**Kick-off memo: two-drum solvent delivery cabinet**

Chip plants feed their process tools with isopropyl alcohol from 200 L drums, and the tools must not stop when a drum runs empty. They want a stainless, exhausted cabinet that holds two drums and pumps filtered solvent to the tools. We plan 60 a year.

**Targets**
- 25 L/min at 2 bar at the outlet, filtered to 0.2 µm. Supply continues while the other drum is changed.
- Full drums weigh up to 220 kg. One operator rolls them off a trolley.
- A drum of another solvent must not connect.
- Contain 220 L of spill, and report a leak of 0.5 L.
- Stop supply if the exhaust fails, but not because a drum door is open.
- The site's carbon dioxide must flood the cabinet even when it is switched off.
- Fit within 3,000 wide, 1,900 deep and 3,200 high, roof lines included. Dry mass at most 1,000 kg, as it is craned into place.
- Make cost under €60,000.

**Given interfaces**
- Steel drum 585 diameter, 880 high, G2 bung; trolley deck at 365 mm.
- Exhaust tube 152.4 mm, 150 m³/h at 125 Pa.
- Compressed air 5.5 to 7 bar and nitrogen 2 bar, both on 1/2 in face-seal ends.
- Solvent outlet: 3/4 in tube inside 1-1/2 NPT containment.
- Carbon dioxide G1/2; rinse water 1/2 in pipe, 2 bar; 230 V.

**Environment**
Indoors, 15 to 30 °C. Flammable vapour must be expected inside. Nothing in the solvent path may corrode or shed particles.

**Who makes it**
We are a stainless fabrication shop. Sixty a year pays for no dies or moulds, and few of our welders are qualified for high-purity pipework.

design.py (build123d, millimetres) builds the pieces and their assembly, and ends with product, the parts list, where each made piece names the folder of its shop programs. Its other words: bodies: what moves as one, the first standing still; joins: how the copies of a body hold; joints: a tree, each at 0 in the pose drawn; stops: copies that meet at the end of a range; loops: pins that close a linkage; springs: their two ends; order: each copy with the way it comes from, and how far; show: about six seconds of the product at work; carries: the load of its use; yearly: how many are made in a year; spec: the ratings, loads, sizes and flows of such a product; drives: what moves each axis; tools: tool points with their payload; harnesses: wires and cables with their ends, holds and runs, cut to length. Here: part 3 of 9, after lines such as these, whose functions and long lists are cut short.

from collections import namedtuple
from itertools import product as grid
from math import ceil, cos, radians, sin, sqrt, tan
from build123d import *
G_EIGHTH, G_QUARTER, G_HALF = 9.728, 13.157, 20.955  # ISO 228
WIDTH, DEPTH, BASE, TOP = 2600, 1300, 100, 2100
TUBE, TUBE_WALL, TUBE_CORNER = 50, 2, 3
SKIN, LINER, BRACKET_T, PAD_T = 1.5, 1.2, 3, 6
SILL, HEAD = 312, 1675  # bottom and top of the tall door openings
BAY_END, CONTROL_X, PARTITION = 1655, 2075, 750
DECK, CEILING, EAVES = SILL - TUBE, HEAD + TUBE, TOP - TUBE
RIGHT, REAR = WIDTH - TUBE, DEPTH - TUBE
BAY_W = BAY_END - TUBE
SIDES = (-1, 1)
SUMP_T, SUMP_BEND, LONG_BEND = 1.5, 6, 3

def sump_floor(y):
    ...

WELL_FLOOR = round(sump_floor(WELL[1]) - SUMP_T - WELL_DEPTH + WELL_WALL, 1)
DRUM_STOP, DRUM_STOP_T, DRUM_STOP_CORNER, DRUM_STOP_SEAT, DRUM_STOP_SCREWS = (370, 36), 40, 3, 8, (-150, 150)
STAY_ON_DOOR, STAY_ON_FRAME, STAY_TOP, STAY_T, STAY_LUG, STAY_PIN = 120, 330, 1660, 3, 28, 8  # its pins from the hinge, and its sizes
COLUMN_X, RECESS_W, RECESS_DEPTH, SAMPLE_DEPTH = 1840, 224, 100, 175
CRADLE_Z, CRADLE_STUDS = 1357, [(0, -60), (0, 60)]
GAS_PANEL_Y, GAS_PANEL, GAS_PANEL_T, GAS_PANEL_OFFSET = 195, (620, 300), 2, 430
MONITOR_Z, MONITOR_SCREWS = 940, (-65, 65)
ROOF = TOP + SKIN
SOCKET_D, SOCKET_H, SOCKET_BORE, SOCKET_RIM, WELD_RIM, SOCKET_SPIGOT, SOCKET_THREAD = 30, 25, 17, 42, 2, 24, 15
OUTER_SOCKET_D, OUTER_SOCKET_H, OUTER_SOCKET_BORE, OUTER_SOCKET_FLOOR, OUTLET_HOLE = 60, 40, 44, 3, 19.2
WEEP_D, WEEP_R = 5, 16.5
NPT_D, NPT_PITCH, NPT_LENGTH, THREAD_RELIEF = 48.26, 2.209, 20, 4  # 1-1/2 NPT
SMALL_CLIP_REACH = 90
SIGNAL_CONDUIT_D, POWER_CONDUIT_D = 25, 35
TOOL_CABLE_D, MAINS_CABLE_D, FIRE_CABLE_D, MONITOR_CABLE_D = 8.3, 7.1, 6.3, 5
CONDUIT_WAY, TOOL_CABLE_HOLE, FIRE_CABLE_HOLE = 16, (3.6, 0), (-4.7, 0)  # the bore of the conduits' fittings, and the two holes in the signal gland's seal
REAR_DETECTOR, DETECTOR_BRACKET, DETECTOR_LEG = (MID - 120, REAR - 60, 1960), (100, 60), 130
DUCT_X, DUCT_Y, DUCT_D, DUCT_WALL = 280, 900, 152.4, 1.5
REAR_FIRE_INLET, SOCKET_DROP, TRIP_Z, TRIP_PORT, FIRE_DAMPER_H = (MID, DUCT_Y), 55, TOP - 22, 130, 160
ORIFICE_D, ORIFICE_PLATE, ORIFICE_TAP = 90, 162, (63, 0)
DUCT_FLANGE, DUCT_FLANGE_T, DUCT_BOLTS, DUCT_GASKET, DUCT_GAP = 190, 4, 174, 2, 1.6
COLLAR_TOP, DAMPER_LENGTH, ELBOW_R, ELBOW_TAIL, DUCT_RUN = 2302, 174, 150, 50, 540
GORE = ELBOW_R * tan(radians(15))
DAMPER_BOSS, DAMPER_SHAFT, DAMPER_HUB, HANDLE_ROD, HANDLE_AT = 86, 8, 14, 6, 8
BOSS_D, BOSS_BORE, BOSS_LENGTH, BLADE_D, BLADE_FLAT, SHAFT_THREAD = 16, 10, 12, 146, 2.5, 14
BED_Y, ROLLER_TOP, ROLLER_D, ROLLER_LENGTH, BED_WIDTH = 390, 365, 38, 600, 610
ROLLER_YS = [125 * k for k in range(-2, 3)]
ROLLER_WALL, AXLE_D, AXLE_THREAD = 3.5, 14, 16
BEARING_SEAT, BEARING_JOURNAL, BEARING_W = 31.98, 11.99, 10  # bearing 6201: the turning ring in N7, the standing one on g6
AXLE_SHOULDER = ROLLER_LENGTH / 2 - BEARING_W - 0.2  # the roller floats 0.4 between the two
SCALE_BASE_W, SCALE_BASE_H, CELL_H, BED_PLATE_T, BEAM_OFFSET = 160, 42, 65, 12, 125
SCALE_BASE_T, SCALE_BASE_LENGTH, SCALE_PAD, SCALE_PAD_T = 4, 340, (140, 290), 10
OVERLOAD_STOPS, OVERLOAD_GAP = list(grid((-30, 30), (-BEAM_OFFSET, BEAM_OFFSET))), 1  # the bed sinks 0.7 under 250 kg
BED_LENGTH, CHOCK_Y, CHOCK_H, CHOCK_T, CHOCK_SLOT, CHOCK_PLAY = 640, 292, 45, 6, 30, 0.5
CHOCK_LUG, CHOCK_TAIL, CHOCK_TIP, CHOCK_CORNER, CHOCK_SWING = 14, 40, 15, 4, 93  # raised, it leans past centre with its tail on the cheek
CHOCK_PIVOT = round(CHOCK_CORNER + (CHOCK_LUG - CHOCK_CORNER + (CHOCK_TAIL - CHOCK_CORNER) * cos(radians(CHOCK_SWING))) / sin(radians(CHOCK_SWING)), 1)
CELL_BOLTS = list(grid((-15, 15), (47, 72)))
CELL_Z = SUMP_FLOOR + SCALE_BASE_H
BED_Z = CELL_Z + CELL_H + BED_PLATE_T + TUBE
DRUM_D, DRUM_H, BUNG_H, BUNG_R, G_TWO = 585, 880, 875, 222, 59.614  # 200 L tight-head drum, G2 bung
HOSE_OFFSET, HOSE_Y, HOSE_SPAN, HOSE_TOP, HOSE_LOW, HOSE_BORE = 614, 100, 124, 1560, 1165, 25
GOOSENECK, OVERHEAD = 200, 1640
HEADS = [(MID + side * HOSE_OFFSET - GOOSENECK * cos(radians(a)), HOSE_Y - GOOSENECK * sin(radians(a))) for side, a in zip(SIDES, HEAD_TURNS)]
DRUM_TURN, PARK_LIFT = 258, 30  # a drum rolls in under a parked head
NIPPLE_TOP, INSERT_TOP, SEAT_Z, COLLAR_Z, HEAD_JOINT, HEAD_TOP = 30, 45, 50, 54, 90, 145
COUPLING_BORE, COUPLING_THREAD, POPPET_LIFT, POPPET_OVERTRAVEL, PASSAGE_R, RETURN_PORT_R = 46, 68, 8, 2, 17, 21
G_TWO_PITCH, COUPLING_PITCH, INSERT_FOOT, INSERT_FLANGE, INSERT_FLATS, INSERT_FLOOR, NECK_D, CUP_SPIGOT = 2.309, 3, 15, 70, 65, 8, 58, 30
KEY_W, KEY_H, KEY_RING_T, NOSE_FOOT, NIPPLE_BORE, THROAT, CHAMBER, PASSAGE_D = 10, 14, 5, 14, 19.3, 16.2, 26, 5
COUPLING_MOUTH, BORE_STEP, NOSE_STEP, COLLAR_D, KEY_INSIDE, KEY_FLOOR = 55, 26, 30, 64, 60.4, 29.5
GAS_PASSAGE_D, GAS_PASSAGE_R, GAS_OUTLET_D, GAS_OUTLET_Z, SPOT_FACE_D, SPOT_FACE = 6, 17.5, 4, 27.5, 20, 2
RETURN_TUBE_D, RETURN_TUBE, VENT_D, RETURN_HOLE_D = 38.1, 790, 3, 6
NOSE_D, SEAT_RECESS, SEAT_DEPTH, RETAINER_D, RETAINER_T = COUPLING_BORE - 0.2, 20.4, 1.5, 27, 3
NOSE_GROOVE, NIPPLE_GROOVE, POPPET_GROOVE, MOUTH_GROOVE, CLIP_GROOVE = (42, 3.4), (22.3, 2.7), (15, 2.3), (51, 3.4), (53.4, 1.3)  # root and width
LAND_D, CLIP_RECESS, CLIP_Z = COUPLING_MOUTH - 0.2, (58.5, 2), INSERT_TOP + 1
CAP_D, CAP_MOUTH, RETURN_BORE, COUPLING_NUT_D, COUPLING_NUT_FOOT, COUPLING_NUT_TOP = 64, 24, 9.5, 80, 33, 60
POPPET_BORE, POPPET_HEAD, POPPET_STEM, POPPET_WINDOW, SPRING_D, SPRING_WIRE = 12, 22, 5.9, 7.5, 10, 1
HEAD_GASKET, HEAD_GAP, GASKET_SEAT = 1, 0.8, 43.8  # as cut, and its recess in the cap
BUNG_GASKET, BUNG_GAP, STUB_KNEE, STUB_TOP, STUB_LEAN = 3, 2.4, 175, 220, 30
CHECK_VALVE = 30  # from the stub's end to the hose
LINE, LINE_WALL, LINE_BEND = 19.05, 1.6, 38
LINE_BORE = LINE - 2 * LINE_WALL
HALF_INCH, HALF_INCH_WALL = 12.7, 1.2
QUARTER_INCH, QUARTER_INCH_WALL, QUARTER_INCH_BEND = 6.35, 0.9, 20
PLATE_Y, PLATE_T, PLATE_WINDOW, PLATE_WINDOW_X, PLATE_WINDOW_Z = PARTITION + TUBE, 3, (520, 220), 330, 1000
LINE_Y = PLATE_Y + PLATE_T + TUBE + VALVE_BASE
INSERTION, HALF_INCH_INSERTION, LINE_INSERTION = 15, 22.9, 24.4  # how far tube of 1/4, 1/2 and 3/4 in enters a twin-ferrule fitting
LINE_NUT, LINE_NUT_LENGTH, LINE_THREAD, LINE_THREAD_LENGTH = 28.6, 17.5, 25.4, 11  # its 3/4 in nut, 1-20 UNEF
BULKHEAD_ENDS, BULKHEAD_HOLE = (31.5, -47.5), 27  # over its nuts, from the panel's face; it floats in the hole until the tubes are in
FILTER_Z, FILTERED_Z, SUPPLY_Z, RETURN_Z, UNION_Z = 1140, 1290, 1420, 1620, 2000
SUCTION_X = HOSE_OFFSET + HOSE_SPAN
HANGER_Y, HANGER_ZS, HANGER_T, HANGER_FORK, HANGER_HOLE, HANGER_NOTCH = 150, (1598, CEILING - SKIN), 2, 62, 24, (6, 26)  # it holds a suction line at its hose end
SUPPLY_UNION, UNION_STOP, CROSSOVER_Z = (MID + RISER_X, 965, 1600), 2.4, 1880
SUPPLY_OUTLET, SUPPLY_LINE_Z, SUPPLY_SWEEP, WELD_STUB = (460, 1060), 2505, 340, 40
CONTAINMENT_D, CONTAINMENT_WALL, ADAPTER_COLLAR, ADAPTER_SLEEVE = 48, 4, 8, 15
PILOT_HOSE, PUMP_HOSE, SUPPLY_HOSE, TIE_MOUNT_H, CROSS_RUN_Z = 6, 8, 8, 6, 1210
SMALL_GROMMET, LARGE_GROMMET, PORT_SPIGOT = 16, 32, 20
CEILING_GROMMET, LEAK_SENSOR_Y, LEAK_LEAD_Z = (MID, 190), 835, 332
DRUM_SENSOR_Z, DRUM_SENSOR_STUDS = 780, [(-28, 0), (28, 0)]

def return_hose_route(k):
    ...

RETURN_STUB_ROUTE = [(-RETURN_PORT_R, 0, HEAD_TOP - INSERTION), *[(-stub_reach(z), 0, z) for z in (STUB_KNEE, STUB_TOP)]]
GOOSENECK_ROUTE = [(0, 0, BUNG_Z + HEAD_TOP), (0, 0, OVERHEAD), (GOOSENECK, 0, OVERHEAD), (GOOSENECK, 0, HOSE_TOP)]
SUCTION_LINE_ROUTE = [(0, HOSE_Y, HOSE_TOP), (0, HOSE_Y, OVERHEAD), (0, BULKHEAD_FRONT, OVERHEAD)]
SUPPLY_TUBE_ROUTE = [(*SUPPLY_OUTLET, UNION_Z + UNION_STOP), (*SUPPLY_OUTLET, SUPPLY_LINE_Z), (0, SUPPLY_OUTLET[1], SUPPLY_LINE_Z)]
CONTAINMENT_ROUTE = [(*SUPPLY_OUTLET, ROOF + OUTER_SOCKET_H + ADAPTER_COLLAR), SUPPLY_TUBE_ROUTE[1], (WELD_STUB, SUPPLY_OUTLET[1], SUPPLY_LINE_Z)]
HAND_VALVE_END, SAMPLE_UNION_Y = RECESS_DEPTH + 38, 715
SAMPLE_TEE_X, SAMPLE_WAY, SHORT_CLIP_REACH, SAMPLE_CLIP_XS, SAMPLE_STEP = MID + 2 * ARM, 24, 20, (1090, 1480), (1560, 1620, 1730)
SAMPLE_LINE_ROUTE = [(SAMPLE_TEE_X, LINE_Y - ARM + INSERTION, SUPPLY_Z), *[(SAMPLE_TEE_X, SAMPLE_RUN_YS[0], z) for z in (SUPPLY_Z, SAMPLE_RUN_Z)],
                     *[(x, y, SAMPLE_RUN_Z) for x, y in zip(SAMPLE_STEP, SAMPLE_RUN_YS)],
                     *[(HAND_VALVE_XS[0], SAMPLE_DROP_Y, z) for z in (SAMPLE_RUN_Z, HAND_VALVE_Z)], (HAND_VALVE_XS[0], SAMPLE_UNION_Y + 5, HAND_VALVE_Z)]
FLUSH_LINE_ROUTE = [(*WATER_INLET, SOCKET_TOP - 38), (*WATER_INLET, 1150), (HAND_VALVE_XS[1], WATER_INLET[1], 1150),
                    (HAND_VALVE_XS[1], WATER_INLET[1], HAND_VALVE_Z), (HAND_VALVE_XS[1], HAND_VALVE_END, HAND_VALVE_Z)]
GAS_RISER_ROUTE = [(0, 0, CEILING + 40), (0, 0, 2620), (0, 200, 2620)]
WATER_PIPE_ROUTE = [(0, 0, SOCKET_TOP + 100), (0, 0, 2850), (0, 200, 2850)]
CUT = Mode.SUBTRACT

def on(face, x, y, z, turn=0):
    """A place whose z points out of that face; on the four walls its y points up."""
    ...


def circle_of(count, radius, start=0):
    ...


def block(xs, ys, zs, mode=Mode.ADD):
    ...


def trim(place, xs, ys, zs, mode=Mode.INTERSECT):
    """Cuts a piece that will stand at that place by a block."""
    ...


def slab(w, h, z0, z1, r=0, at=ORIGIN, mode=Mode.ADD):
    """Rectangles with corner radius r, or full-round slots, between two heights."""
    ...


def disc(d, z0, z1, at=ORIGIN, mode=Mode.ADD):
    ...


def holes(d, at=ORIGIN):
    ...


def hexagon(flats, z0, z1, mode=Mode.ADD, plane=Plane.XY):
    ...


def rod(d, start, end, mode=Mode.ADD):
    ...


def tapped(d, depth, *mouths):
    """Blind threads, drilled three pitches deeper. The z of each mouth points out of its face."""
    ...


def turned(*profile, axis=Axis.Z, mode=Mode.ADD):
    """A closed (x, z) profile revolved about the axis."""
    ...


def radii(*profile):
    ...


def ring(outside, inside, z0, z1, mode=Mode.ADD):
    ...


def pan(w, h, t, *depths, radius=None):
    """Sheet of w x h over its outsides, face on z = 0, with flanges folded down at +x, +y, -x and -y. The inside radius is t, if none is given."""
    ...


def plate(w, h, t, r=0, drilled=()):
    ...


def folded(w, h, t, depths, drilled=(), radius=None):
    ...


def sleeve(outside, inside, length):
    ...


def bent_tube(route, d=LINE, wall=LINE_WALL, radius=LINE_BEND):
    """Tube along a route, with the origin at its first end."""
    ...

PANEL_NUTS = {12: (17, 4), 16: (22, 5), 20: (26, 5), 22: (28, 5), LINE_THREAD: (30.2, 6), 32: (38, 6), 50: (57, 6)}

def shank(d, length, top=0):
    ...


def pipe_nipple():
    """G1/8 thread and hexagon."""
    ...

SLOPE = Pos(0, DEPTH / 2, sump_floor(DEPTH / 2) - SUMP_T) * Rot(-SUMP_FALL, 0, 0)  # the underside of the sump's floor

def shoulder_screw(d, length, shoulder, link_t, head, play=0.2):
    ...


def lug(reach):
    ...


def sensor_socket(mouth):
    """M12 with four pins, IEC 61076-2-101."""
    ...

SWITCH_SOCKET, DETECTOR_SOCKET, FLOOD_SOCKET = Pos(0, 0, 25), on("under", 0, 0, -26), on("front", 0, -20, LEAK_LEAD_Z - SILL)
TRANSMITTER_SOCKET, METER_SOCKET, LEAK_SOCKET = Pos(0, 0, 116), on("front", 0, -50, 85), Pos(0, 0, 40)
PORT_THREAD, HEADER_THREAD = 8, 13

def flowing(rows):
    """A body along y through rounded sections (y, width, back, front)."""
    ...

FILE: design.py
def make_scanner_cradle():
    with BuildPart() as piece:
        flowing([(-105, 44, 3, 26), (-90, 66, 3, 34), (-55, 66, 3, 30), (-10, 66, 3, 26), (35, 78, 3, 30), (75, 84, 3, 34), (105, 52, 3, 26)])
        slab(36, 170, 0, 12, 10)
        slab(30, 150, 12, 38, 10)
        slab(16.2, 130, 26, 38, 6, mode=CUT)
        disc(4, -10, 0, CRADLE_STUDS)
    return piece.part


def make_scanner():
    with BuildPart() as piece:
        flowing([(-100, 30, 44, 66), (-80, 42, 41, 76), (-40, 38, 42, 78), (0, 40, 44, 84), (30, 50, 42, 98), (55, 68, 41, 121), (80, 66, 41, 120), (100, 40, 48, 100)])
        slab(16, 130, 26, 56, 6)
    return piece.part


def make_hand_valve_body():
    """Quarter-turn angle valve for 1/4 in tube: in at the back, out below."""
    with BuildPart() as piece:
        slab(30, 30, -34, -SKIN, 3)
        disc(16, -SKIN, 14)
        hexagon(14, -50, -34)
        hexagon(14, 15, 30, plane=Plane.XZ.shift_origin((0, 0, -18)))
        disc(14.1, -26.05, -9.95, mode=CUT)
        disc(8.1, -10, 14, mode=CUT)
        disc(4.5, -50, -26, mode=CUT)
        disc(QUARTER_INCH, -50, -38, mode=CUT)
        rod(4.5, (0, 0, -18), (0, -30, -18), CUT)
        rod(QUARTER_INCH, (0, -20, -18), (0, -30, -18), CUT)
    return piece.part


def make_hand_valve_plug():
    with BuildPart() as piece:
        disc(14, -26, -10)
        disc(8, -10, 30)
        slab(5.5, 5.5, 30, 45)
        disc(4.5, -26, -15, mode=CUT)
        rod(4, (0, 0, -18), (-7, 0, -18), CUT)
    return piece.part


def make_sample_lever():
    with BuildPart() as piece:
        disc(22, 30, 52)
        slab(62, 14, 48, 62, 7, [(16, 0)])
        slab(5.46, 5.46, 30, 45, mode=CUT)
    return piece.part


def make_flush_knob():
    with BuildPart() as piece:
        turned((0, 30), (11, 30), (11, 42), (20, 46), (20, 62), (17, 65), (0, 65))
        disc(4, 42, 65, circle_of(12, 21), CUT)
        slab(5.46, 5.46, 30, 45, mode=CUT)
    return piece.part


TAG_DROP = 103


def make_tag_strap():
    """Its eye lies round the valve's neck; it runs forward over the lip of the recess and hangs."""
    out = RECESS_DEPTH + 2
    with BuildPart() as piece:
        ring(24, 16, 5, 6)
        with BuildSketch(Plane.YZ):
            Polygon((-10, 5), (-16, 5), (-33, out), (-40, out), (-40, out + 1), (-32, out + 1), (-15, 6), (-10, 6), align=None)
        extrude(amount=3, both=True)
        slab(30, 96, out, out + 1, 3, [(0, -83)])
    return piece.part


def make_tag():
    with BuildPart() as piece:
        disc(46, 0, 1)
    return piece.part


SPOUT = 200


def make_spout():
    return sleeve(QUARTER_INCH, 4.55, SPOUT)


def make_sample_line():
    return bent_tube(SAMPLE_LINE_ROUTE, QUARTER_INCH, QUARTER_INCH_WALL, QUARTER_INCH_BEND)


def make_sample_tube():
    return sleeve(QUARTER_INCH, 4.55, SAMPLE_UNION_Y - 5 - HAND_VALVE_END)


def make_flush_line():
    return bent_tube(FLUSH_LINE_ROUTE, QUARTER_INCH, QUARTER_INCH_WALL, QUARTER_INCH_BEND)


def make_earth_monitor():
    screws = [(0, z) for z in MONITOR_SCREWS]
    with BuildPart() as piece:
        slab(52, 150, 0, 35, 6)
        holes(5.5, screws)
        disc(11, 4, 35, screws, CUT)
        block((-CHIME / 2, CHIME / 2), (10, 30), (35, 60))  # the idle clamp parks on this tab
    return piece.part


def make_flame_detector():
    with BuildPart() as piece:
        turned((0, -14), (10, -14), (10, 0), (40, 0), (40, 25), (22, 42), (0, 42))
        sensor_socket(DETECTOR_SOCKET)
    return piece.part


def make_detector_bracket():
    return folded(*DETECTOR_BRACKET, GAS_PANEL_T, [DETECTOR_LEG, 0, 0, 0], [(20.5, [(DETECTOR_BRACKET[0] / 2 - REAR + REAR_DETECTOR[1], 0)])])


def leak_probe(level, socket):
    tip = level - SILL
    with BuildPart() as piece:
        turned((0, tip), (7, tip + 7), (7, -16), (10, -16), (10, 0), (9, 0), (9, 28), (0, 28))
        hexagon(26, 0, 8)
        sensor_socket(socket)
    return piece.part


def make_leak_sensor():
    """It is wet at 0.1 L in the well, 11 above the pickup's mouth."""
    return leak_probe(WELL_FLOOR + 15, LEAK_SOCKET)


def make_flood_sensor():
    """The second probe, over the open floor."""
    return leak_probe(ceil(sump_floor(LEAK_SENSOR_Y)) + 2, FLOOD_SOCKET)


def make_drum_sensor():
    with BuildPart() as piece:
        slab(80, 80, 0, 34, 6)
        chamfer(piece.edges().group_by(Axis.Z)[-1], 2)
        disc(4, -10, 0, DRUM_SENSOR_STUDS)
        rod(10, (0, -40, 9), (0, -50, 9))
    return piece.part


CHIME, CLAMP_LENGTH = 6.5, 110


def make_earthing_clamp():
    """Sprung jaws, which bite a drum's chime below z = 0."""
    half = [(CHIME / 2, 0), (CHIME / 2, -9), (7, -9), (12, 25), (22, CLAMP_LENGTH), (14, CLAMP_LENGTH), (4, 40)]
    with BuildPart() as piece:
        with BuildSketch(Plane.XZ):
            Polygon(*half, *[(-x, z) for x, z in reversed(half)], align=None)
        extrude(amount=4, both=True)
        rod(18, (0, -8, 28), (0, 8, 28))
    return piece.part


def tube_clip(tube, reach, mouth):
    """Spring clip on a weld stem. The tube lies along y, and snaps in through a mouth that is turned so far from the stem's line."""
    with BuildPart() as piece:
        disc(6, 0, reach)
        disc(12, 0, 2)
        rod(tube + 2, (0, -7, reach), (0, 7, reach))
        rod(tube, (0, -7, reach), (0, 7, reach), CUT)
        with Locations(Pos(0, 0, reach) * Rot(0, mouth, 0) * Pos(0, 0, tube / 2)):
            Box(tube - 0.7, 14, tube, mode=CUT)
    return piece.part


def make_line_clip():
    return tube_clip(LINE, LINE_Y - PLATE_Y, 0)


def make_small_clip():
    return tube_clip(QUARTER_INCH, SMALL_CLIP_REACH, 90)


def make_rail_clip():
    return tube_clip(QUARTER_INCH, SHORT_CLIP_REACH, 90)


def make_bleed_valve_body():
    with BuildPart() as piece:
        pipe_nipple()
        hexagon(14, 7, 20)
        rod(5, (0, 0, 8), (0, 24, 8))
        holes(3)
        disc(6, 4, 20, mode=CUT)
        rod(3, (0, 0, 8), (0, 24, 8), CUT)
    return piece.part


def make_bleed_valve_stem():
    with BuildPart() as piece:
        turned((0, 2.5), (2, 4.5), (2, 11), (3, 11), (3, 32), (0, 32))
        rod(3, (-15, 0, 28), (15, 0, 28))
    return piece.part


# ---------------------------------------------------------------- Roof lines and exhaust


def make_roof_socket():
    """G1/2 weld boss; its spigot sits in the sheet, and its thin rim takes the weld."""
    with BuildPart() as piece:
        disc(SOCKET_D, 0, SOCKET_H)
        disc(SOCKET_RIM, 0, WELD_RIM)
        disc(SOCKET_SPIGOT, -SKIN, 0)
        holes(SOCKET_BORE)
        tapped(G_HALF, SOCKET_THREAD, Pos(0, 0, SOCKET_H))
    return piece.part


TRIP_HOLE, TRIP_HOLE_Z = 6.4, TRIP_Z - ROOF


def make_through_socket():
    """G1/2 above the roof for the carbon dioxide line, and below it for a nozzle. The side hole feeds the fire damper's trip."""
    with BuildPart() as piece:
        disc(SOCKET_D, -SOCKET_DROP, SOCKET_H)
        disc(SOCKET_RIM, 0, WELD_RIM)
        holes(SOCKET_BORE)
        tapped(G_HALF, SOCKET_THREAD, Pos(0, 0, SOCKET_H), on("under", 0, 0, -SOCKET_DROP))
        rod(TRIP_HOLE, (0, 0, TRIP_HOLE_Z), (-SOCKET_D, 0, TRIP_HOLE_Z), CUT)
    return piece.part


TRIP_TUBE_XS = (DUCT_X + TRIP_PORT - INSERTION, REAR_FIRE_INLET[0] - SOCKET_BORE / 2)


def make_trip_tube():
    return sleeve(QUARTER_INCH, QUARTER_INCH - 2 * QUARTER_INCH_WALL, TRIP_TUBE_XS[1] - TRIP_TUBE_XS[0])


FIRE_BLADE_Z = -75


def make_fire_damper_case():
    """It hangs under the duct's mouth. Its spring shuts the blade when the nozzles' pressure reaches the trip, or the fusible link melts."""
    r, trip = DUCT_D / 2, TRIP_Z - TOP
    with BuildPart() as piece:
        disc(DUCT_D, -FIRE_DAMPER_H, 0)
        block((r - 5, r + 25), (-20, 20), (FIRE_BLADE_Z - 20, trip + 9))
        rod(14, (r, 0, trip), (TRIP_PORT, 0, trip))
        holes(DUCT_D - 2 * DUCT_WALL)
        rod(QUARTER_INCH, (TRIP_PORT - INSERTION, 0, trip), (TRIP_PORT, 0, trip), CUT)
        rod(DAMPER_SHAFT + 0.1, (-r, 0, FIRE_BLADE_Z), (r + 20, 0, FIRE_BLADE_Z), CUT)
    return piece.part


def make_fire_damper_blade():
    with BuildPart() as piece:
        rod(DAMPER_SHAFT, (-DUCT_D / 2 - 5, 0, FIRE_BLADE_Z), (DUCT_D / 2 + 19.9, 0, FIRE_BLADE_Z))
        rod(DUCT_D - 2 * DUCT_WALL - 0.4, (0, -SKIN / 2, FIRE_BLADE_Z), (0, SKIN / 2, FIRE_BLADE_Z))
    return piece.part


def make_orifice_plate():
    """Across the duct's mouth. 150 m3/h draws 69 Pa across it, whether the doors are shut or open; a stopped fan, a shut damper or shut air slots draw little or none."""
    with BuildPart() as piece:
        ring(ORIFICE_PLATE, ORIFICE_D, -SKIN, 0)
        holes(PORT_SPIGOT + 0.2, [ORIFICE_TAP])
    return piece.part


def make_drop_pipe():
    return sleeve(21.3, 17.3, TOP - CEILING)


def tube_gland():
    """G1/2 fitting, bored through for 1/2 in tube."""
    with BuildPart() as piece:
        disc(G_HALF, -12, 0)
        hexagon(24, 0, 8)
        disc(19, 8, 14)
        hexagon(22, 14, 36)
        holes(HALF_INCH)
    return piece.part


def make_gas_riser():
    return bent_tube(GAS_RISER_ROUTE, HALF_INCH, HALF_INCH_WALL)


def make_face_seal_end():
    """Face seal 1/2 male, 7/8-14, with its bead at z = 0."""
    with BuildPart() as piece:
        turned((0, -40), (6.35, -40), (6.35, -27), (11.115, -27), (11.115, -5), (9.7, -5), (9.7, -0.4), (0, -0.4))
        hexagon(23.8, -28, -19)
        with BuildSketch(Plane.XZ):
            with BuildLine():
                ThreePointArc((6.45, -0.4), (7.25, 0), (8.05, -0.4))
                Line((6.45, -0.4), (8.05, -0.4))
            make_face()
        revolve(axis=Axis.Z)
        holes(10.2)
    return piece.part


def make_face_seal_cap():
    with BuildPart() as piece:
        hexagon(27, -14, 8)
        disc(22.23, -14, 0, mode=CUT)
    return piece.part


WATER_VALVE_Z = 58


def make_water_valve_body():
    with BuildPart() as piece:
        turned((0, -50), (7, -50), (7, -12), (G_HALF / 2, -12), (G_HALF / 2, 0), (16, 0), (16, 12), (26, 12), (26, 34), (21, 34),
               (21, 82), (26, 82), (26, 104), (16, 104), (16, 115), (0, 115))
        rod(24, (0, 0, WATER_VALVE_Z), (0, -34, WATER_VALVE_Z))
        rod(24.1, (0, 12.05, WATER_VALVE_Z), (0, -12.05, WATER_VALVE_Z), CUT)
        rod(10.1, (0, 0, WATER_VALVE_Z), (0, -34, WATER_VALVE_Z), CUT)
        turned((0, -50), (QUARTER_INCH / 2, -50), (QUARTER_INCH / 2, -38), (2.3, -38), (2.3, 0), (7, 10), (7, 100), (10.65, 100), (10.65, 115), (0, 115), mode=CUT)
    return piece.part


def make_water_valve_handle():
    with BuildPart() as piece:
        with BuildSketch(Plane.XZ.offset(34.1)) as outline, Locations((0, WATER_VALVE_Z)):
            Polygon((-11, -56), (11, -56), (18, 0), (11, 56), (-11, 56), (-18, 0), align=None)
            fillet(outline.vertices(), 8)
        extrude(amount=18)
        rod(10, (0, 0, WATER_VALVE_Z), (0, -35, WATER_VALVE_Z))
        rod(24, (0, 12, WATER_VALVE_Z), (0, -12, WATER_VALVE_Z))
        disc(14, 40, 76, mode=CUT)
    return piece.part


def make_water_pipe():
    return bent_tube(WATER_PIPE_ROUTE, 21.3, 3.7, 30)

def conduit_gland(d, *cables):
    """It seals round each cable in a hole of its own, so that the purge gas stays in the control box."""
    with BuildPart() as piece:
        disc(G_HALF, -12, 0)
        hexagon(d + 2, 0, 10)
        disc(d + 4, 10, 42)
        for size, at in cables:
            holes(size, [at])
        disc(CONDUIT_WAY, 0, 42, mode=CUT)
        disc(d, 27, 42, mode=CUT)
    return piece.part


def conduit_union(d):
    with BuildPart() as piece:
        disc(d + 4, -15, 25)
        hexagon(d + 11, 25, 45)
        disc(d + 1, 45, 62)
        holes(CONDUIT_WAY)
        disc(d, -15, 0, mode=CUT)
    return piece.part


def make_power_gland():
    return conduit_gland(POWER_CONDUIT_D, (MAINS_CABLE_D, (0, 0)))


def make_power_union():
    return conduit_union(POWER_CONDUIT_D)


def make_signal_gland():
    return conduit_gland(SIGNAL_CONDUIT_D, (TOOL_CABLE_D, TOOL_CABLE_HOLE), (FIRE_CABLE_D, FIRE_CABLE_HOLE))


def make_signal_union():
    return conduit_union(SIGNAL_CONDUIT_D)


# Ways of the flexible conduits from the floors of their glands
POWER_CONDUIT = [(0, 0, 0), (0, 0, 65), (-70, 15, 130), (-225, 25, 175), (-292, 18, 270), (-285, 8, 385), (-145, 0, 550), (-145, 0, 655)]
SIGNAL_CONDUIT = [(0, 0, 0), (0, 0, 90), (-112, -45, 95), (-105, -80, -18), (8, -80, -18), (8, -80, 175)]
CONDUIT_BENDS = {"Power": 105, "Signal": 54}


def make_power_conduit():
    return bent_tube(POWER_CONDUIT, POWER_CONDUIT_D, 5, CONDUIT_BENDS["Power"])


def make_signal_conduit():
    return bent_tube(SIGNAL_CONDUIT, SIGNAL_CONDUIT_D, 4.5, CONDUIT_BENDS["Signal"])


def make_fire_nozzle():
    with BuildPart() as piece:
        turned((6, -12), (G_HALF / 2, -12), (G_HALF / 2, 0), (13, 0), (13, 10), (8, 14), (16, 32), (14, 32), (3, 12), (6, 8))
    return piece.part


WEEP_HOLES = circle_of(4, WEEP_R)


def make_containment_socket():
    """1-1/2 NPT half coupling for the outer pipe, with a floor that the tube is welded into. A leak weeps through it to the sump."""
    with BuildPart() as piece:
        disc(OUTER_SOCKET_D, 0, OUTER_SOCKET_H)
        holes(OUTLET_HOLE)
        holes(WEEP_D, WEEP_HOLES)
        disc(OUTER_SOCKET_BORE, OUTER_SOCKET_FLOOR, OUTER_SOCKET_H, mode=CUT)
        disc(NPT_D, OUTER_SOCKET_H - NPT_LENGTH - THREAD_RELIEF, OUTER_SOCKET_H, mode=CUT)
    return piece.part


def make_outlet_tube():
    return sleeve(LINE, LINE_BORE, ROOF + OUTER_SOCKET_H + WELD_STUB - UNION_Z - UNION_STOP)


def make_supply_tube():
    return bent_tube(SUPPLY_TUBE_ROUTE, radius=SUPPLY_SWEEP)


def make_containment_hose():
    return bent_tube(CONTAINMENT_ROUTE, CONTAINMENT_D, CONTAINMENT_WALL, SUPPLY_SWEEP)


HOSE_ADAPTER = Pos(*SUPPLY_OUTLET, ROOF + OUTER_SOCKET_H)


def make_hose_adapter():
    """1-1/2 NPT nipple with a sleeve that is crimped onto the hose."""
    top = ADAPTER_COLLAR + ADAPTER_SLEEVE
    with BuildPart() as piece:
        disc(NPT_D, 2 - NPT_LENGTH, 0)
        hexagon(55, 0, ADAPTER_COLLAR)
        disc(CONTAINMENT_D + 4, ADAPTER_COLLAR, top)
        holes(CONTAINMENT_D - 2 * CONTAINMENT_WALL)
        disc(CONTAINMENT_D, ADAPTER_COLLAR, top, mode=CUT)
    return piece.part


DUCT_HOLES = circle_of(6, DUCT_BOLTS / 2, 30)


def make_duct_collar():
    return sleeve(DUCT_D, DUCT_D - 2 * DUCT_WALL, COLLAR_TOP - ROOF)


def make_duct_run():
    return sleeve(DUCT_D, DUCT_D - 2 * DUCT_WALL, DUCT_RUN)


def duct_ring(bore, t):
    with BuildPart() as piece:
        ring(DUCT_FLANGE, bore, -t, 0)
        holes(6.6, DUCT_HOLES)
    return piece.part


def make_duct_flange():
    return duct_ring(DUCT_D + 0.2, DUCT_FLANGE_T)


def make_duct_gasket():
    return duct_ring(DUCT_D - 2 * DUCT_WALL, DUCT_GASKET)


def gore(length, both_ends):
    """A segment of the elbow, mitred at 15 degrees; its short side lies toward +y."""
    with BuildPart() as piece:
        ring(DUCT_D, DUCT_D - 2 * DUCT_WALL, -GORE if both_ends else 0, length + GORE)
        split(bisect_by=Plane(Pos(0, 0, length) * Rot(-15, 0, 0)), keep=Keep.BOTTOM)
        if both_ends:
            split(bisect_by=Plane(Rot(15, 0, 0)), keep=Keep.TOP)
    return piece.part


def make_end_gore():
    return gore(ELBOW_TAIL + GORE, False)


def make_middle_gore():
    return gore(2 * GORE, True)


def make_damper_body():
    with BuildPart() as piece:
        ring(DUCT_D, DUCT_D - 2 * DUCT_WALL, -DAMPER_LENGTH / 2, DAMPER_LENGTH / 2)
        rod(BOSS_D + 0.1, (-DUCT_D, 0, 0), (DUCT_D, 0, 0), CUT)
    return piece.part


def make_damper_boss():
    return sleeve(BOSS_D, BOSS_BORE, BOSS_LENGTH)


def make_damper_bush():
    return sleeve(BOSS_BORE + 0.04, DAMPER_SHAFT + 0.1, BOSS_LENGTH)


BLADE_SCREWS = [(-40, 0), (40, 0)]


def make_damper_shaft():
    """The blade lies on its flat; an M8 lock nut at the far end sets the friction."""
    with BuildPart() as piece:
        rod(DAMPER_SHAFT, (-DAMPER_BOSS - SHAFT_THREAD, 0, 0), (DAMPER_BOSS + DAMPER_HUB, 0, 0))
        chamfer(piece.edges().sort_by(Axis.X)[0], 0.8)
        slab(BLADE_D + 1, DAMPER_SHAFT, BLADE_FLAT, DAMPER_SHAFT, mode=CUT)
        holes(4, BLADE_SCREWS)
    return piece.part


def make_damper_hub():
    with BuildPart() as piece:
        ring(DAMPER_HUB, DAMPER_SHAFT + 0.1, 0, DAMPER_HUB)
        rod(HANDLE_ROD + 0.1, (0, 0, HANDLE_AT), (0, DAMPER_HUB, HANDLE_AT), CUT)
    return piece.part


def make_damper_blade():
    with BuildPart() as piece:
        disc(BLADE_D, 0, SKIN)
        holes(4.5, BLADE_SCREWS)
    return piece.part


DAMPER_HANDLE_ROUTE = [(0, DAMPER_SHAFT / 2, 0), (0, 40, 0), (75, 15, 0), (112, -35, 0), (80, -62, 0), (6, -42, 0)]


def make_damper_handle():
    return bent_tube(DAMPER_HANDLE_ROUTE, HANDLE_ROD, 0, 3 * HANDLE_ROD)


def make_wave_washer():
    return sleeve(16, 8.4, 0.5)


# ---------------------------------------------------------------- Scales and roller beds

FIXED_BOLTS = [(x, -y) for x, y in CELL_BOLTS]
ROLLER_Z = ROLLER_TOP - ROLLER_D / 2
BED_CHEEK_H = 76


def make_scale_base():
    """Its legs are cut to the sump's fall."""
    with BuildPart() as piece:
        pan(SCALE_BASE_W, SCALE_BASE_LENGTH, SCALE_BASE_T, SCALE_BASE_H, 0, SCALE_BASE_H, 0)
        holes(9, FIXED_BOLTS)
        holes(13, OVERLOAD_STOPS)
        trim(SLOPE.inverse() * Pos(0, BED_Y, CELL_Z), (-WIDTH, WIDTH), (-DEPTH, DEPTH), (SUMP_T, DECK))
    return piece.part


def make_scale_pad():
    """Tapped for the load cell's screws and the overload stops, it carries their loads out to the base's legs."""
    with BuildPart() as piece:
        slab(*SCALE_PAD, -SCALE_PAD_T, 0, 5)
        slab(110, 100, -SCALE_PAD_T, 0, 10, [(0, 45)], CUT)
        holes(8, FIXED_BOLTS)
        holes(12, OVERLOAD_STOPS)
    return piece.part


def make_overload_stop():
    """Set under the bed by a feeler gauge, and locked on the base by its nut."""
    top = CELL_H - OVERLOAD_GAP
    with BuildPart() as piece:
        shank(12, SCALE_BASE_T + SCALE_PAD_T + 2, top)
        hexagon(18, 0, 6)
        hexagon(18, top - 7.5, top)
    return piece.part


def make_load_cell():
    """Single-point cell: its front end stands on the base, its rear end carries the bed."""
    with BuildPart() as piece:
        slab(60, 174, 0, CELL_H)
        block((-30, 30), (-35, 87), (0, 3), CUT)
        block((-30, 30), (-87, 35), (CELL_H - 3, CELL_H), CUT)
        for y in (-14, 14):
            rod(40, (-30, y, CELL_H / 2), (30, y, CELL_H / 2), CUT)
        holes(9, FIXED_BOLTS)
        disc(14, 52, CELL_H, FIXED_BOLTS, CUT)
        disc(8, CELL_H - 20, CELL_H, CELL_BOLTS, CUT)
    return piece.part


def make_bed_plate():
    return plate(140, 2 * BEAM_OFFSET + TUBE + 20, BED_PLATE_T, 5, [(9, CELL_BOLTS)])


def make_bed_beam():
    with BuildPart() as piece:
        slab(TUBE, TUBE, -BED_WIDTH / 2 - 35, BED_WIDTH / 2 + 35, TUBE_CORNER)
        slab(TUBE - 2 * TUBE_WALL, TUBE - 2 * TUBE_WALL, -BED_WIDTH, BED_WIDTH, 1, mode=CUT)
    return piece.part


def make_bed_cheek():
    """With a slot for the chock at each end, it serves on either side."""
    with BuildPart() as piece:
        pan(BED_LENGTH, BED_CHEEK_H, BRACKET_T, 0, 0, 0, 30)
        holes(6.6, [(y, ROLLER_Z - BED_Z - BED_CHEEK_H / 2) for y in ROLLER_YS])
        slab(CHOCK_T + 0.6, 2 * CHOCK_SLOT, -BRACKET_T, 0, at=[(side * CHOCK_Y, BED_CHEEK_H / 2) for side in SIDES], mode=CUT)
    return piece.part


def make_drum_chock():
    """A bar that swings down into the slots of both cheeks in front of the drum, and is weighed with the bed."""
    length = CHOCK_TAIL + CHOCK_LUG + BED_WIDTH + 2 * BRACKET_T + CHOCK_TIP
    with BuildPart() as piece:
        slab(length, CHOCK_H, -CHOCK_T / 2, CHOCK_T / 2, CHOCK_CORNER, [(length / 2 - CHOCK_TAIL, CHOCK_H / 2 - CHOCK_PIVOT)])
        holes(STAY_PIN + 0.3)
    return piece.part


def make_chock_lug():
    return lug(CHOCK_LUG)


def make_chock_pin():
    return shoulder_screw(6, 9, STAY_PIN, CHOCK_T, 14, CHOCK_PLAY)


def make_roller():
    half = ROLLER_LENGTH / 2
    with BuildPart() as piece:
        ring(ROLLER_D, ROLLER_D - 2 * ROLLER_WALL, -half, half)
        for low in (-half, half - BEARING_W):
            disc(BEARING_SEAT, low, low + BEARING_W, mode=CUT)
    return piece.part


def make_roller_axle():
    half = BED_WIDTH / 2
    with BuildPart() as piece:
        disc(BEARING_JOURNAL, -half, half)
        chamfer(piece.edges().filter_by(GeomType.CIRCLE), 0.5)
        disc(AXLE_D, -AXLE_SHOULDER, AXLE_SHOULDER)
        tapped(6, AXLE_THREAD, Pos(0, 0, half), on("under", 0, 0, -half))
    return piece.part


def make_bearing_outer_ring():
    return sleeve(32, 18.5, 10)


def make_bearing_inner_ring():
    return sleeve(18.4, 12, 10)


def make_drum_stop():
    screws = [(x, 0) for x in DRUM_STOP_SCREWS]
    with BuildPart() as piece:
        slab(*DRUM_STOP, 0, DRUM_STOP_T, DRUM_STOP_CORNER)
        holes(5.5, screws)
        disc(11, DRUM_STOP_SEAT, DRUM_STOP_T, screws, CUT)
    return piece.part


# ---------------------------------------------------------------- Drum and dispense heads


def make_drum():
    rim, body = DRUM_D / 2, DRUM_D / 2 - 6.5
    hoops = [point for z in (DRUM_H / 3, 2 * DRUM_H / 3) for point in ((body, z - 18), (rim, z - 4), (rim, z + 4), (body, z + 18))]
    with BuildPart() as piece:
        turned((0, 15), (body - 2, 15), (body - 2, 0), (rim - 2, 0), (rim - 2, 10), (body, 14), *hoops, (body, DRUM_H - 14), (rim - 2, DRUM_H - 10),
               (rim - 2, DRUM_H), (body - 2, DRUM_H), (body - 2, DRUM_H - 18), (0, DRUM_H - 18))
        turned((0, 16), (body - 1, 16), *[(r - 1, z) for r, z in hoops], (body - 1, DRUM_H - 19), (0, DRUM_H - 19), mode=CUT)
        disc(70, DRUM_H - 18, BUNG_H - BUNG_GAP, [(BUNG_R, 0)])
        disc(38, DRUM_H - 18, BUNG_H, [(-BUNG_R, 0)])
        disc(G_TWO, DRUM_H - 20, BUNG_H, [(BUNG_R, 0)], CUT)
    return piece.part


NECK_START, G_TWO_RELIEF, KEYWAY = COUPLING_THREAD - 4, 56, KEY_W + 0.2
COUPLING_INSIDE = [(COUPLING_MOUTH + 1.6, INSERT_TOP), (COUPLING_MOUTH, INSERT_TOP - 2), (COUPLING_MOUTH, BORE_STEP),
                   (COUPLING_BORE + 1.4, BORE_STEP), (COUPLING_BORE, BORE_STEP - 2), (COUPLING_BORE, INSERT_FLOOR)]


def coupling_socket(*foot):
    """What a dispense head screws onto: a stepped bore, and an M68 x 3 neck with two keyways through its thread."""
    turned((0, -INSERT_FOOT), *foot, (INSERT_FLANGE / 2, 0), (INSERT_FLANGE / 2, INSERT_FLOOR), (NECK_D / 2, INSERT_FLOOR), (NECK_D / 2, NIPPLE_TOP),
           (COUPLING_THREAD / 2, NIPPLE_TOP), (COUPLING_THREAD / 2, INSERT_TOP - 2), (NECK_START / 2, INSERT_TOP), *radii(*COUPLING_INSIDE), (0, INSERT_FLOOR))
    for side in SIDES:
        block((-KEYWAY / 2, KEYWAY / 2), (side * KEY_FLOOR, side * INSERT_FLANGE), (NIPPLE_TOP, INSERT_TOP), CUT)


INSERT_VENTS, INSERT_RETURNS = circle_of(8, 25.5, 22.5), circle_of(8, 14)


def make_drum_insert():
    """The return passes its floor into the return tube. The drum breathes through the step, between the nose's two seals."""
    r = G_TWO / 2
    with BuildPart() as piece:
        coupling_socket((r - 1.5, -INSERT_FOOT), (r, 1.5 - INSERT_FOOT), (r, -THREAD_RELIEF), (G_TWO_RELIEF / 2, -THREAD_RELIEF), (G_TWO_RELIEF / 2, 0))
        holes(LINE + 0.05)
        holes(RETURN_HOLE_D, INSERT_RETURNS)
        holes(VENT_D, INSERT_VENTS)
        slab(10, INSERT_FLANGE, 0, INSERT_FLOOR, at=[(side * (INSERT_FLATS / 2 + 5), 0) for side in SIDES], mode=CUT)
    return piece.part


def make_parking_cup():
    """It is blind, so that the nose's seals shut in the nitrogen and the drips of a parked head."""
    with BuildPart() as piece:
        coupling_socket((CUP_SPIGOT / 2, -INSERT_FOOT), (CUP_SPIGOT / 2, 0))
    return piece.part


PARKING_REACH, PARKING_W, PARKING_T, PARKING_LEG = 160, 70, 5, 260
PARKING_HOLE = (HEADS[1][0] - BAY_END + PARKING_REACH / 2, 0)


def make_parking_bracket():
    return folded(PARKING_REACH, PARKING_W, PARKING_T, [PARKING_LEG, 0, 0, 0], [(CUP_SPIGOT + 0.5, [PARKING_HOLE])])


NIPPLE_FOOT, NIPPLE_WAY, DOWN_TUBE = -30, 14, 820
NIPPLE_OUTSIDE = [(LINE - 1.2, NIPPLE_TOP), (LINE, NIPPLE_TOP - 1.6), (LINE, NIPPLE_FOOT)]


def make_drum_nipple():
    """Its lead-in enters the head's O-ring, and then its face lifts the poppet."""
    with BuildPart() as piece:
        turned(*radii((NIPPLE_WAY, NIPPLE_TOP), *NIPPLE_OUTSIDE, (NIPPLE_WAY, NIPPLE_FOOT)))
    return piece.part


def make_bung_gasket():
    return sleeve(INSERT_FLATS, G_TWO_RELIEF, BUNG_GASKET)


def make_down_tube():
    return sleeve(LINE, LINE_BORE, DOWN_TUBE)


def make_return_tube():
    """Round the down tube: the return leaves it near the drum's floor at under 1 m/s, and does not splash."""
    return sleeve(RETURN_TUBE_D, RETURN_TUBE_D - 2 * HALF_INCH_WALL, RETURN_TUBE)


NOSE_SEAL, MOUTH_SEAL, NIPPLE_SEAL, PASSAGE_PITCH = 20, 36, 18, 22
NOSE_GROOVES = [(NOSE_GROOVE, NOSE_SEAL), (MOUTH_GROOVE, MOUTH_SEAL), (CLIP_GROOVE, CLIP_Z)]
PASSAGES = [circle_of(1, PASSAGE_R, 180 + (k - 1.5) * PASSAGE_PITCH)[0] for k in range(4)]  # 78 mm2 for the return
GAS_PASSAGE, GAS_FLOOR = [(GAS_PASSAGE_R, 0)], GAS_OUTLET_Z - GAS_OUTLET_D / 2 - 0.5
HEAD_SCREWS, HEAD_THREAD = list(grid((-9, 9), (-16, 16))), 12
# Diameters and heights, up the outside and down the inside
NOSE_OUTSIDE = [(NOSE_D - 2, NOSE_FOOT), (NOSE_D, NOSE_FOOT + 2), (NOSE_D, NOSE_STEP), (LAND_D - 2, NOSE_STEP), (LAND_D, NOSE_STEP + 2),
                *grid((LAND_D, COLLAR_D), [INSERT_TOP + KEY_RING_T]), *grid((COLLAR_D, NOSE_D), [COLLAR_Z]), (NOSE_D, HEAD_JOINT)]
NOSE_INSIDE = [(RETAINER_D, HEAD_JOINT), *grid((RETAINER_D, CHAMBER), [HEAD_JOINT - RETAINER_T]), *grid((CHAMBER, SEAT_RECESS), [SEAT_Z + SEAT_DEPTH]),
               *grid((SEAT_RECESS, THROAT), [SEAT_Z]), *grid((THROAT, NIPPLE_BORE), [NIPPLE_TOP + 2]), (NIPPLE_BORE, NOSE_FOOT)]


def make_head_nose():
    """Lower body: solvent rises in the middle, nitrogen and the return fall through the side passages."""
    with BuildPart() as piece:
        turned(*radii(*NOSE_OUTSIDE, *NOSE_INSIDE))
        for (root, width), z, beyond in (*[(*groove, COLLAR_D) for groove in NOSE_GROOVES], (NIPPLE_GROOVE, NIPPLE_SEAL, THROAT)):
            ring(max(root, beyond), min(root, beyond), z - width / 2, z + width / 2, CUT)
        holes(PASSAGE_D, PASSAGES)
        disc(GAS_PASSAGE_D, GAS_FLOOR, HEAD_JOINT, GAS_PASSAGE, CUT)
        rod(GAS_OUTLET_D, (GAS_PASSAGE_R, 0, GAS_OUTLET_Z), (NOSE_D, 0, GAS_OUTLET_Z), CUT)
        tapped(4, HEAD_THREAD, *[Pos(*spot, HEAD_JOINT) for spot in HEAD_SCREWS])
    return piece.part


def make_head_gasket():
    with BuildPart() as piece:
        ring(GASKET_SEAT - 0.6, CAP_MOUTH, -HEAD_GASKET / 2, HEAD_GASKET / 2)
        holes(PASSAGE_D, PASSAGES)
        holes(GAS_PASSAGE_D, GAS_PASSAGE)
        holes(4.5, HEAD_SCREWS)
    return piece.part


GAS_PORT_Z, CAP_FOOT, GAS_TOP, PASSAGE_TOP, RETURN_FLOOR = [HEAD_JOINT + z for z in (16, HEAD_GAP, 22, 14, 6)]
RETURN_PORT, GAS_PORT = [(-RETURN_PORT_R, 0)], on("right", CAP_D / 2 - SPOT_FACE, 0, GAS_PORT_Z)
CAP_OUTSIDE = [(NOSE_D, HEAD_JOINT), (CAP_D, HEAD_JOINT + 4), (CAP_D, HEAD_TOP - 2), (CAP_D - 4, HEAD_TOP)]
CAP_INSIDE = [(LINE_BORE, HEAD_TOP), (LINE_BORE, HEAD_JOINT + 14), (CAP_MOUTH, HEAD_JOINT + 10), *grid((CAP_MOUTH, GASKET_SEAT), [CAP_FOOT]), (GASKET_SEAT, HEAD_JOINT)]


def make_head_cap():
    """Upper body, with the outlet on top, the return socket beside it and a spot-faced G1/8 nitrogen port (ISO 1179-1) in the side."""
    with BuildPart() as piece:
        turned(*radii(*CAP_OUTSIDE, *CAP_INSIDE))
        with BuildSketch(Plane.XY.offset(CAP_FOOT)):
            with BuildLine(mode=Mode.PRIVATE) as gallery:
                ThreePointArc(PASSAGES[0], (-PASSAGE_R, 0), PASSAGES[-1])
            SlotArc(gallery.wire(), PASSAGE_D)
        extrude(amount=PASSAGE_TOP - CAP_FOOT, dir=(0, 0, 1), mode=CUT)
        disc(GAS_PASSAGE_D, CAP_FOOT, GAS_TOP, GAS_PASSAGE, CUT)
        disc(RETURN_BORE, RETURN_FLOOR, HEAD_TOP, RETURN_PORT, CUT)
        disc(HALF_INCH, HEAD_TOP - INSERTION, HEAD_TOP, RETURN_PORT, CUT)
        disc(4.5, CAP_FOOT, HEAD_TOP, HEAD_SCREWS, CUT)
        disc(8, HEAD_TOP - 4, HEAD_TOP, HEAD_SCREWS, CUT)
        rod(SPOT_FACE_D, GAS_PORT.position, (CAP_D, 0, GAS_PORT_Z), CUT)
        rod(PASSAGE_D, (GAS_PASSAGE_R, 0, GAS_PORT_Z), GAS_PORT.position, CUT)
        tapped(G_EIGHTH, PORT_THREAD, GAS_PORT)
    return piece.part


KEY_RING_BORE = LAND_D + 0.1


def make_key_ring():
    """It turns on the nose until the nut clamps it, so the head faces its hose however the insert stands.

    On another solvent's insert its keys hold the head 14 high: the nut starts at 12, and the poppet lifts at 8.
    """
    with BuildPart() as piece:
        ring(COLLAR_D, KEY_RING_BORE, INSERT_TOP, INSERT_TOP + KEY_RING_T)
        ring(COLLAR_D, KEY_INSIDE, INSERT_TOP - KEY_H, INSERT_TOP)
        disc(CLIP_RECESS[0], INSERT_TOP, INSERT_TOP + CLIP_RECESS[1], mode=CUT)
        slab(COLLAR_D, COLLAR_D, INSERT_TOP - KEY_H, INSERT_TOP, at=[(side * (COLLAR_D + KEY_W) / 2, 0) for side in SIDES], mode=CUT)
    return piece.part


def make_snap_ring():
    root, width = CLIP_GROOVE
    with BuildPart() as piece:
        ring(root + 3.4, root, 0.05 - width / 2, width / 2 - 0.05)
        block((0, root), (-2, 2), (-width, width), CUT)
    return piece.part


NUT_FLUTES = circle_of(10, COUPLING_NUT_D / 2 + 2)
NUT_OUTSIDE = [(COUPLING_NUT_D - 2, COUPLING_NUT_FOOT), (COUPLING_NUT_D, COUPLING_NUT_FOOT + 1), (COUPLING_NUT_D, COUPLING_NUT_TOP - 2), (COUPLING_NUT_D - 4, COUPLING_NUT_TOP)]


def make_coupling_nut():
    with BuildPart() as piece:
        turned(*radii((0, COUPLING_NUT_FOOT), *NUT_OUTSIDE, (0, COUPLING_NUT_TOP)))
        disc(COUPLING_THREAD, COUPLING_NUT_FOOT, COLLAR_Z, mode=CUT)
        holes(NOSE_D + 0.4)
        holes(8, NUT_FLUTES)
    return piece.part


POPPET_FACE = SEAT_Z + POPPET_LIFT - NIPPLE_TOP  # from the poppet's foot
POPPET_STOP, POPPET_BACK, POPPET_TOP, POPPET_HOLLOW, WINDOW_Z = [POPPET_FACE + z for z in (SEAT_DEPTH, 5, 42, -1.5, -5.5)]
POPPET_SPRING = HEAD_JOINT - RETAINER_T - NIPPLE_TOP - POPPET_BACK
SPRING_COILS, SPRING_FREE = 8, 42  # 15 N shut, 27 N open


def make_poppet():
    """Its hollow foot stands on the drum's nipple and lets the solvent out through four windows."""
    root, width = POPPET_GROOVE
    with BuildPart() as piece:
        disc(THROAT - 0.1, 0, POPPET_STOP - width)
        disc(root, 0, POPPET_STOP)
        disc(POPPET_HEAD, POPPET_STOP, POPPET_BACK)
        disc(POPPET_STEM, POPPET_BACK, POPPET_TOP)
        disc(POPPET_BORE, 0, POPPET_HOLLOW, mode=CUT)
        for x, y in circle_of(4, THROAT)[:2]:
            rod(POPPET_WINDOW, (x, y, WINDOW_Z), (-x, -y, WINDOW_Z), CUT)
    return piece.part


def make_poppet_spring():
    return sleeve(SPRING_D, SPRING_D - 2 * SPRING_WIRE, POPPET_SPRING)


def make_parked_poppet_spring():
    # The same spring as in the other head, at its length with the poppet shut
    return sleeve(SPRING_D, SPRING_D - 2 * SPRING_WIRE, POPPET_SPRING + POPPET_LIFT)


RETAINER_PORTS, RETAINER_FIT = circle_of(6, 9), RETAINER_D + 0.04


def make_spring_retainer():
    with BuildPart() as piece:
        ring(RETAINER_FIT, POPPET_STEM + 0.1, 0, RETAINER_T)
        holes(6, RETAINER_PORTS)
    return piece.part


def make_gas_connector():
    with BuildPart() as piece:
        disc(G_EIGHTH, -6, 0)
        hexagon(17, 0, 8)
        disc(20, 8, 42)
        holes(SUPPLY_HOSE - 2)
    return piece.part


def make_gooseneck():
    return bent_tube(GOOSENECK_ROUTE)


def make_suction_line():
    return bent_tube(SUCTION_LINE_ROUTE)


def make_suction_hanger():
    """A gusset between ceiling and liner, notched for the ceiling's flange. The line lies in its grommet, and the fork in its foot keeps the line from turning."""
    w, h = BAY_W - 2 * SUCTION_X, HANGER_ZS[1] - HANGER_ZS[0]
    fork, leg = LINE + 0.45, HOSE_Y - HANGER_Y
    with BuildPart() as piece:
        pan(w, h, HANGER_T, 0, 0, 0, HANGER_FORK)
        holes(HANGER_HOLE, [(0, OVERHEAD - sum(HANGER_ZS) / 2)])
        slab(*[2 * size for size in HANGER_NOTCH], -HANGER_T, 0, 2, [(side * w / 2, h / 2) for side in SIDES], CUT)
        with BuildSketch(Plane.XZ.offset(h / 2)), Locations((0, leg + 2 - fork / 2)):
            SlotOverall(2 * fork, fork, rotation=90)
        extrude(amount=-HANGER_T, mode=CUT)
    return piece.part


def hose_leg(drop, pitch=12):
    ribs = [point for k in range(int(drop / pitch) - 1) for point in ((17, -10 - k * pitch), (21, -10 - (k + 0.5) * pitch))]
    with BuildPart() as leg:
        turned(*radii((HOSE_BORE, -drop), (HOSE_BORE, -10), (LINE_BORE, 0), (LINE, 0), (LINE, LINE_INSERTION)), (17, LINE_INSERTION), *ribs, (17, 8 - drop), (20, -drop))
    return leg.part


def suction_hose(lift):
    """Convoluted hose hanging in a U from its two compression ends, of which the one at -x is lifted."""
    r = HOSE_SPAN / 2
    low = HOSE_LOW + r + lift / 2 - HOSE_TOP
    legs = [Pos(x, 0, top) * hose_leg(top - low) for x, top in ((-r, lift), (r, 0))]
    with BuildPart() as piece:
        with BuildSketch(Plane.XY.offset(low)), Locations((r, 0)):
            Circle(20)
            Circle(HOSE_BORE / 2, mode=CUT)
        revolve(axis=Axis((0, 0, low), (0, 1, 0)), revolution_arc=180)
        add(legs)
    return piece.part


def make_suction_hose():
    return suction_hose(0)


def make_parked_suction_hose():
    # The same hose as on the other head; either hangs limp, and a drum that rolls in brushes it aside
    return suction_hose(PARK_LIFT)


def make_return_stub():
    """It leans away from the gooseneck, so that a spanner reaches the hose's nut."""
    return bent_tube(RETURN_STUB_ROUTE, HALF_INCH, HALF_INCH_WALL)


def make_return_check_valve():
    """It keeps the return hose full when the head is lifted. Its origin is the end of the stub."""
    with BuildPart() as piece:
        hexagon(22, -HALF_INCH_INSERTION, -5)
        disc(19, -5, CHECK_VALVE + INSERTION)
        hexagon(25.4, 0, CHECK_VALVE)
        holes(RETURN_BORE)
        disc(HALF_INCH, -HALF_INCH_INSERTION, 0, mode=CUT)
        disc(HALF_INCH, CHECK_VALVE, CHECK_VALVE + INSERTION, mode=CUT)
    return piece.part


def return_hose(k):
    return bent_tube(return_hose_route(k), HALF_INCH, 1.6, 100)


def make_left_return_hose():
    return return_hose(0)


def make_right_return_hose():
    return return_hose(1)


def bulkhead(tube, bore, flats, insertion):
    """Twin-ferrule bulkhead union, 3/4 in behind the partition. Its rear nut comes with the tube."""
    front, rear = BULKHEAD_ENDS[0] - LINE_INSERTION, BULKHEAD_ENDS[1]
    with BuildPart() as piece:
        disc(LINE_THREAD, rear + LINE_NUT_LENGTH - LINE_THREAD_LENGTH, 0)
        hexagon(PANEL_NUTS[LINE_THREAD][0], 0, 7)
        disc(flats - 3, 7, front + insertion)
        hexagon(flats, front + insertion - LINE_NUT_LENGTH, front + insertion)
        holes(bore)
        disc(tube, front, front + insertion, mode=CUT)
        disc(LINE, rear, rear + LINE_INSERTION, mode=CUT)
    return piece.part
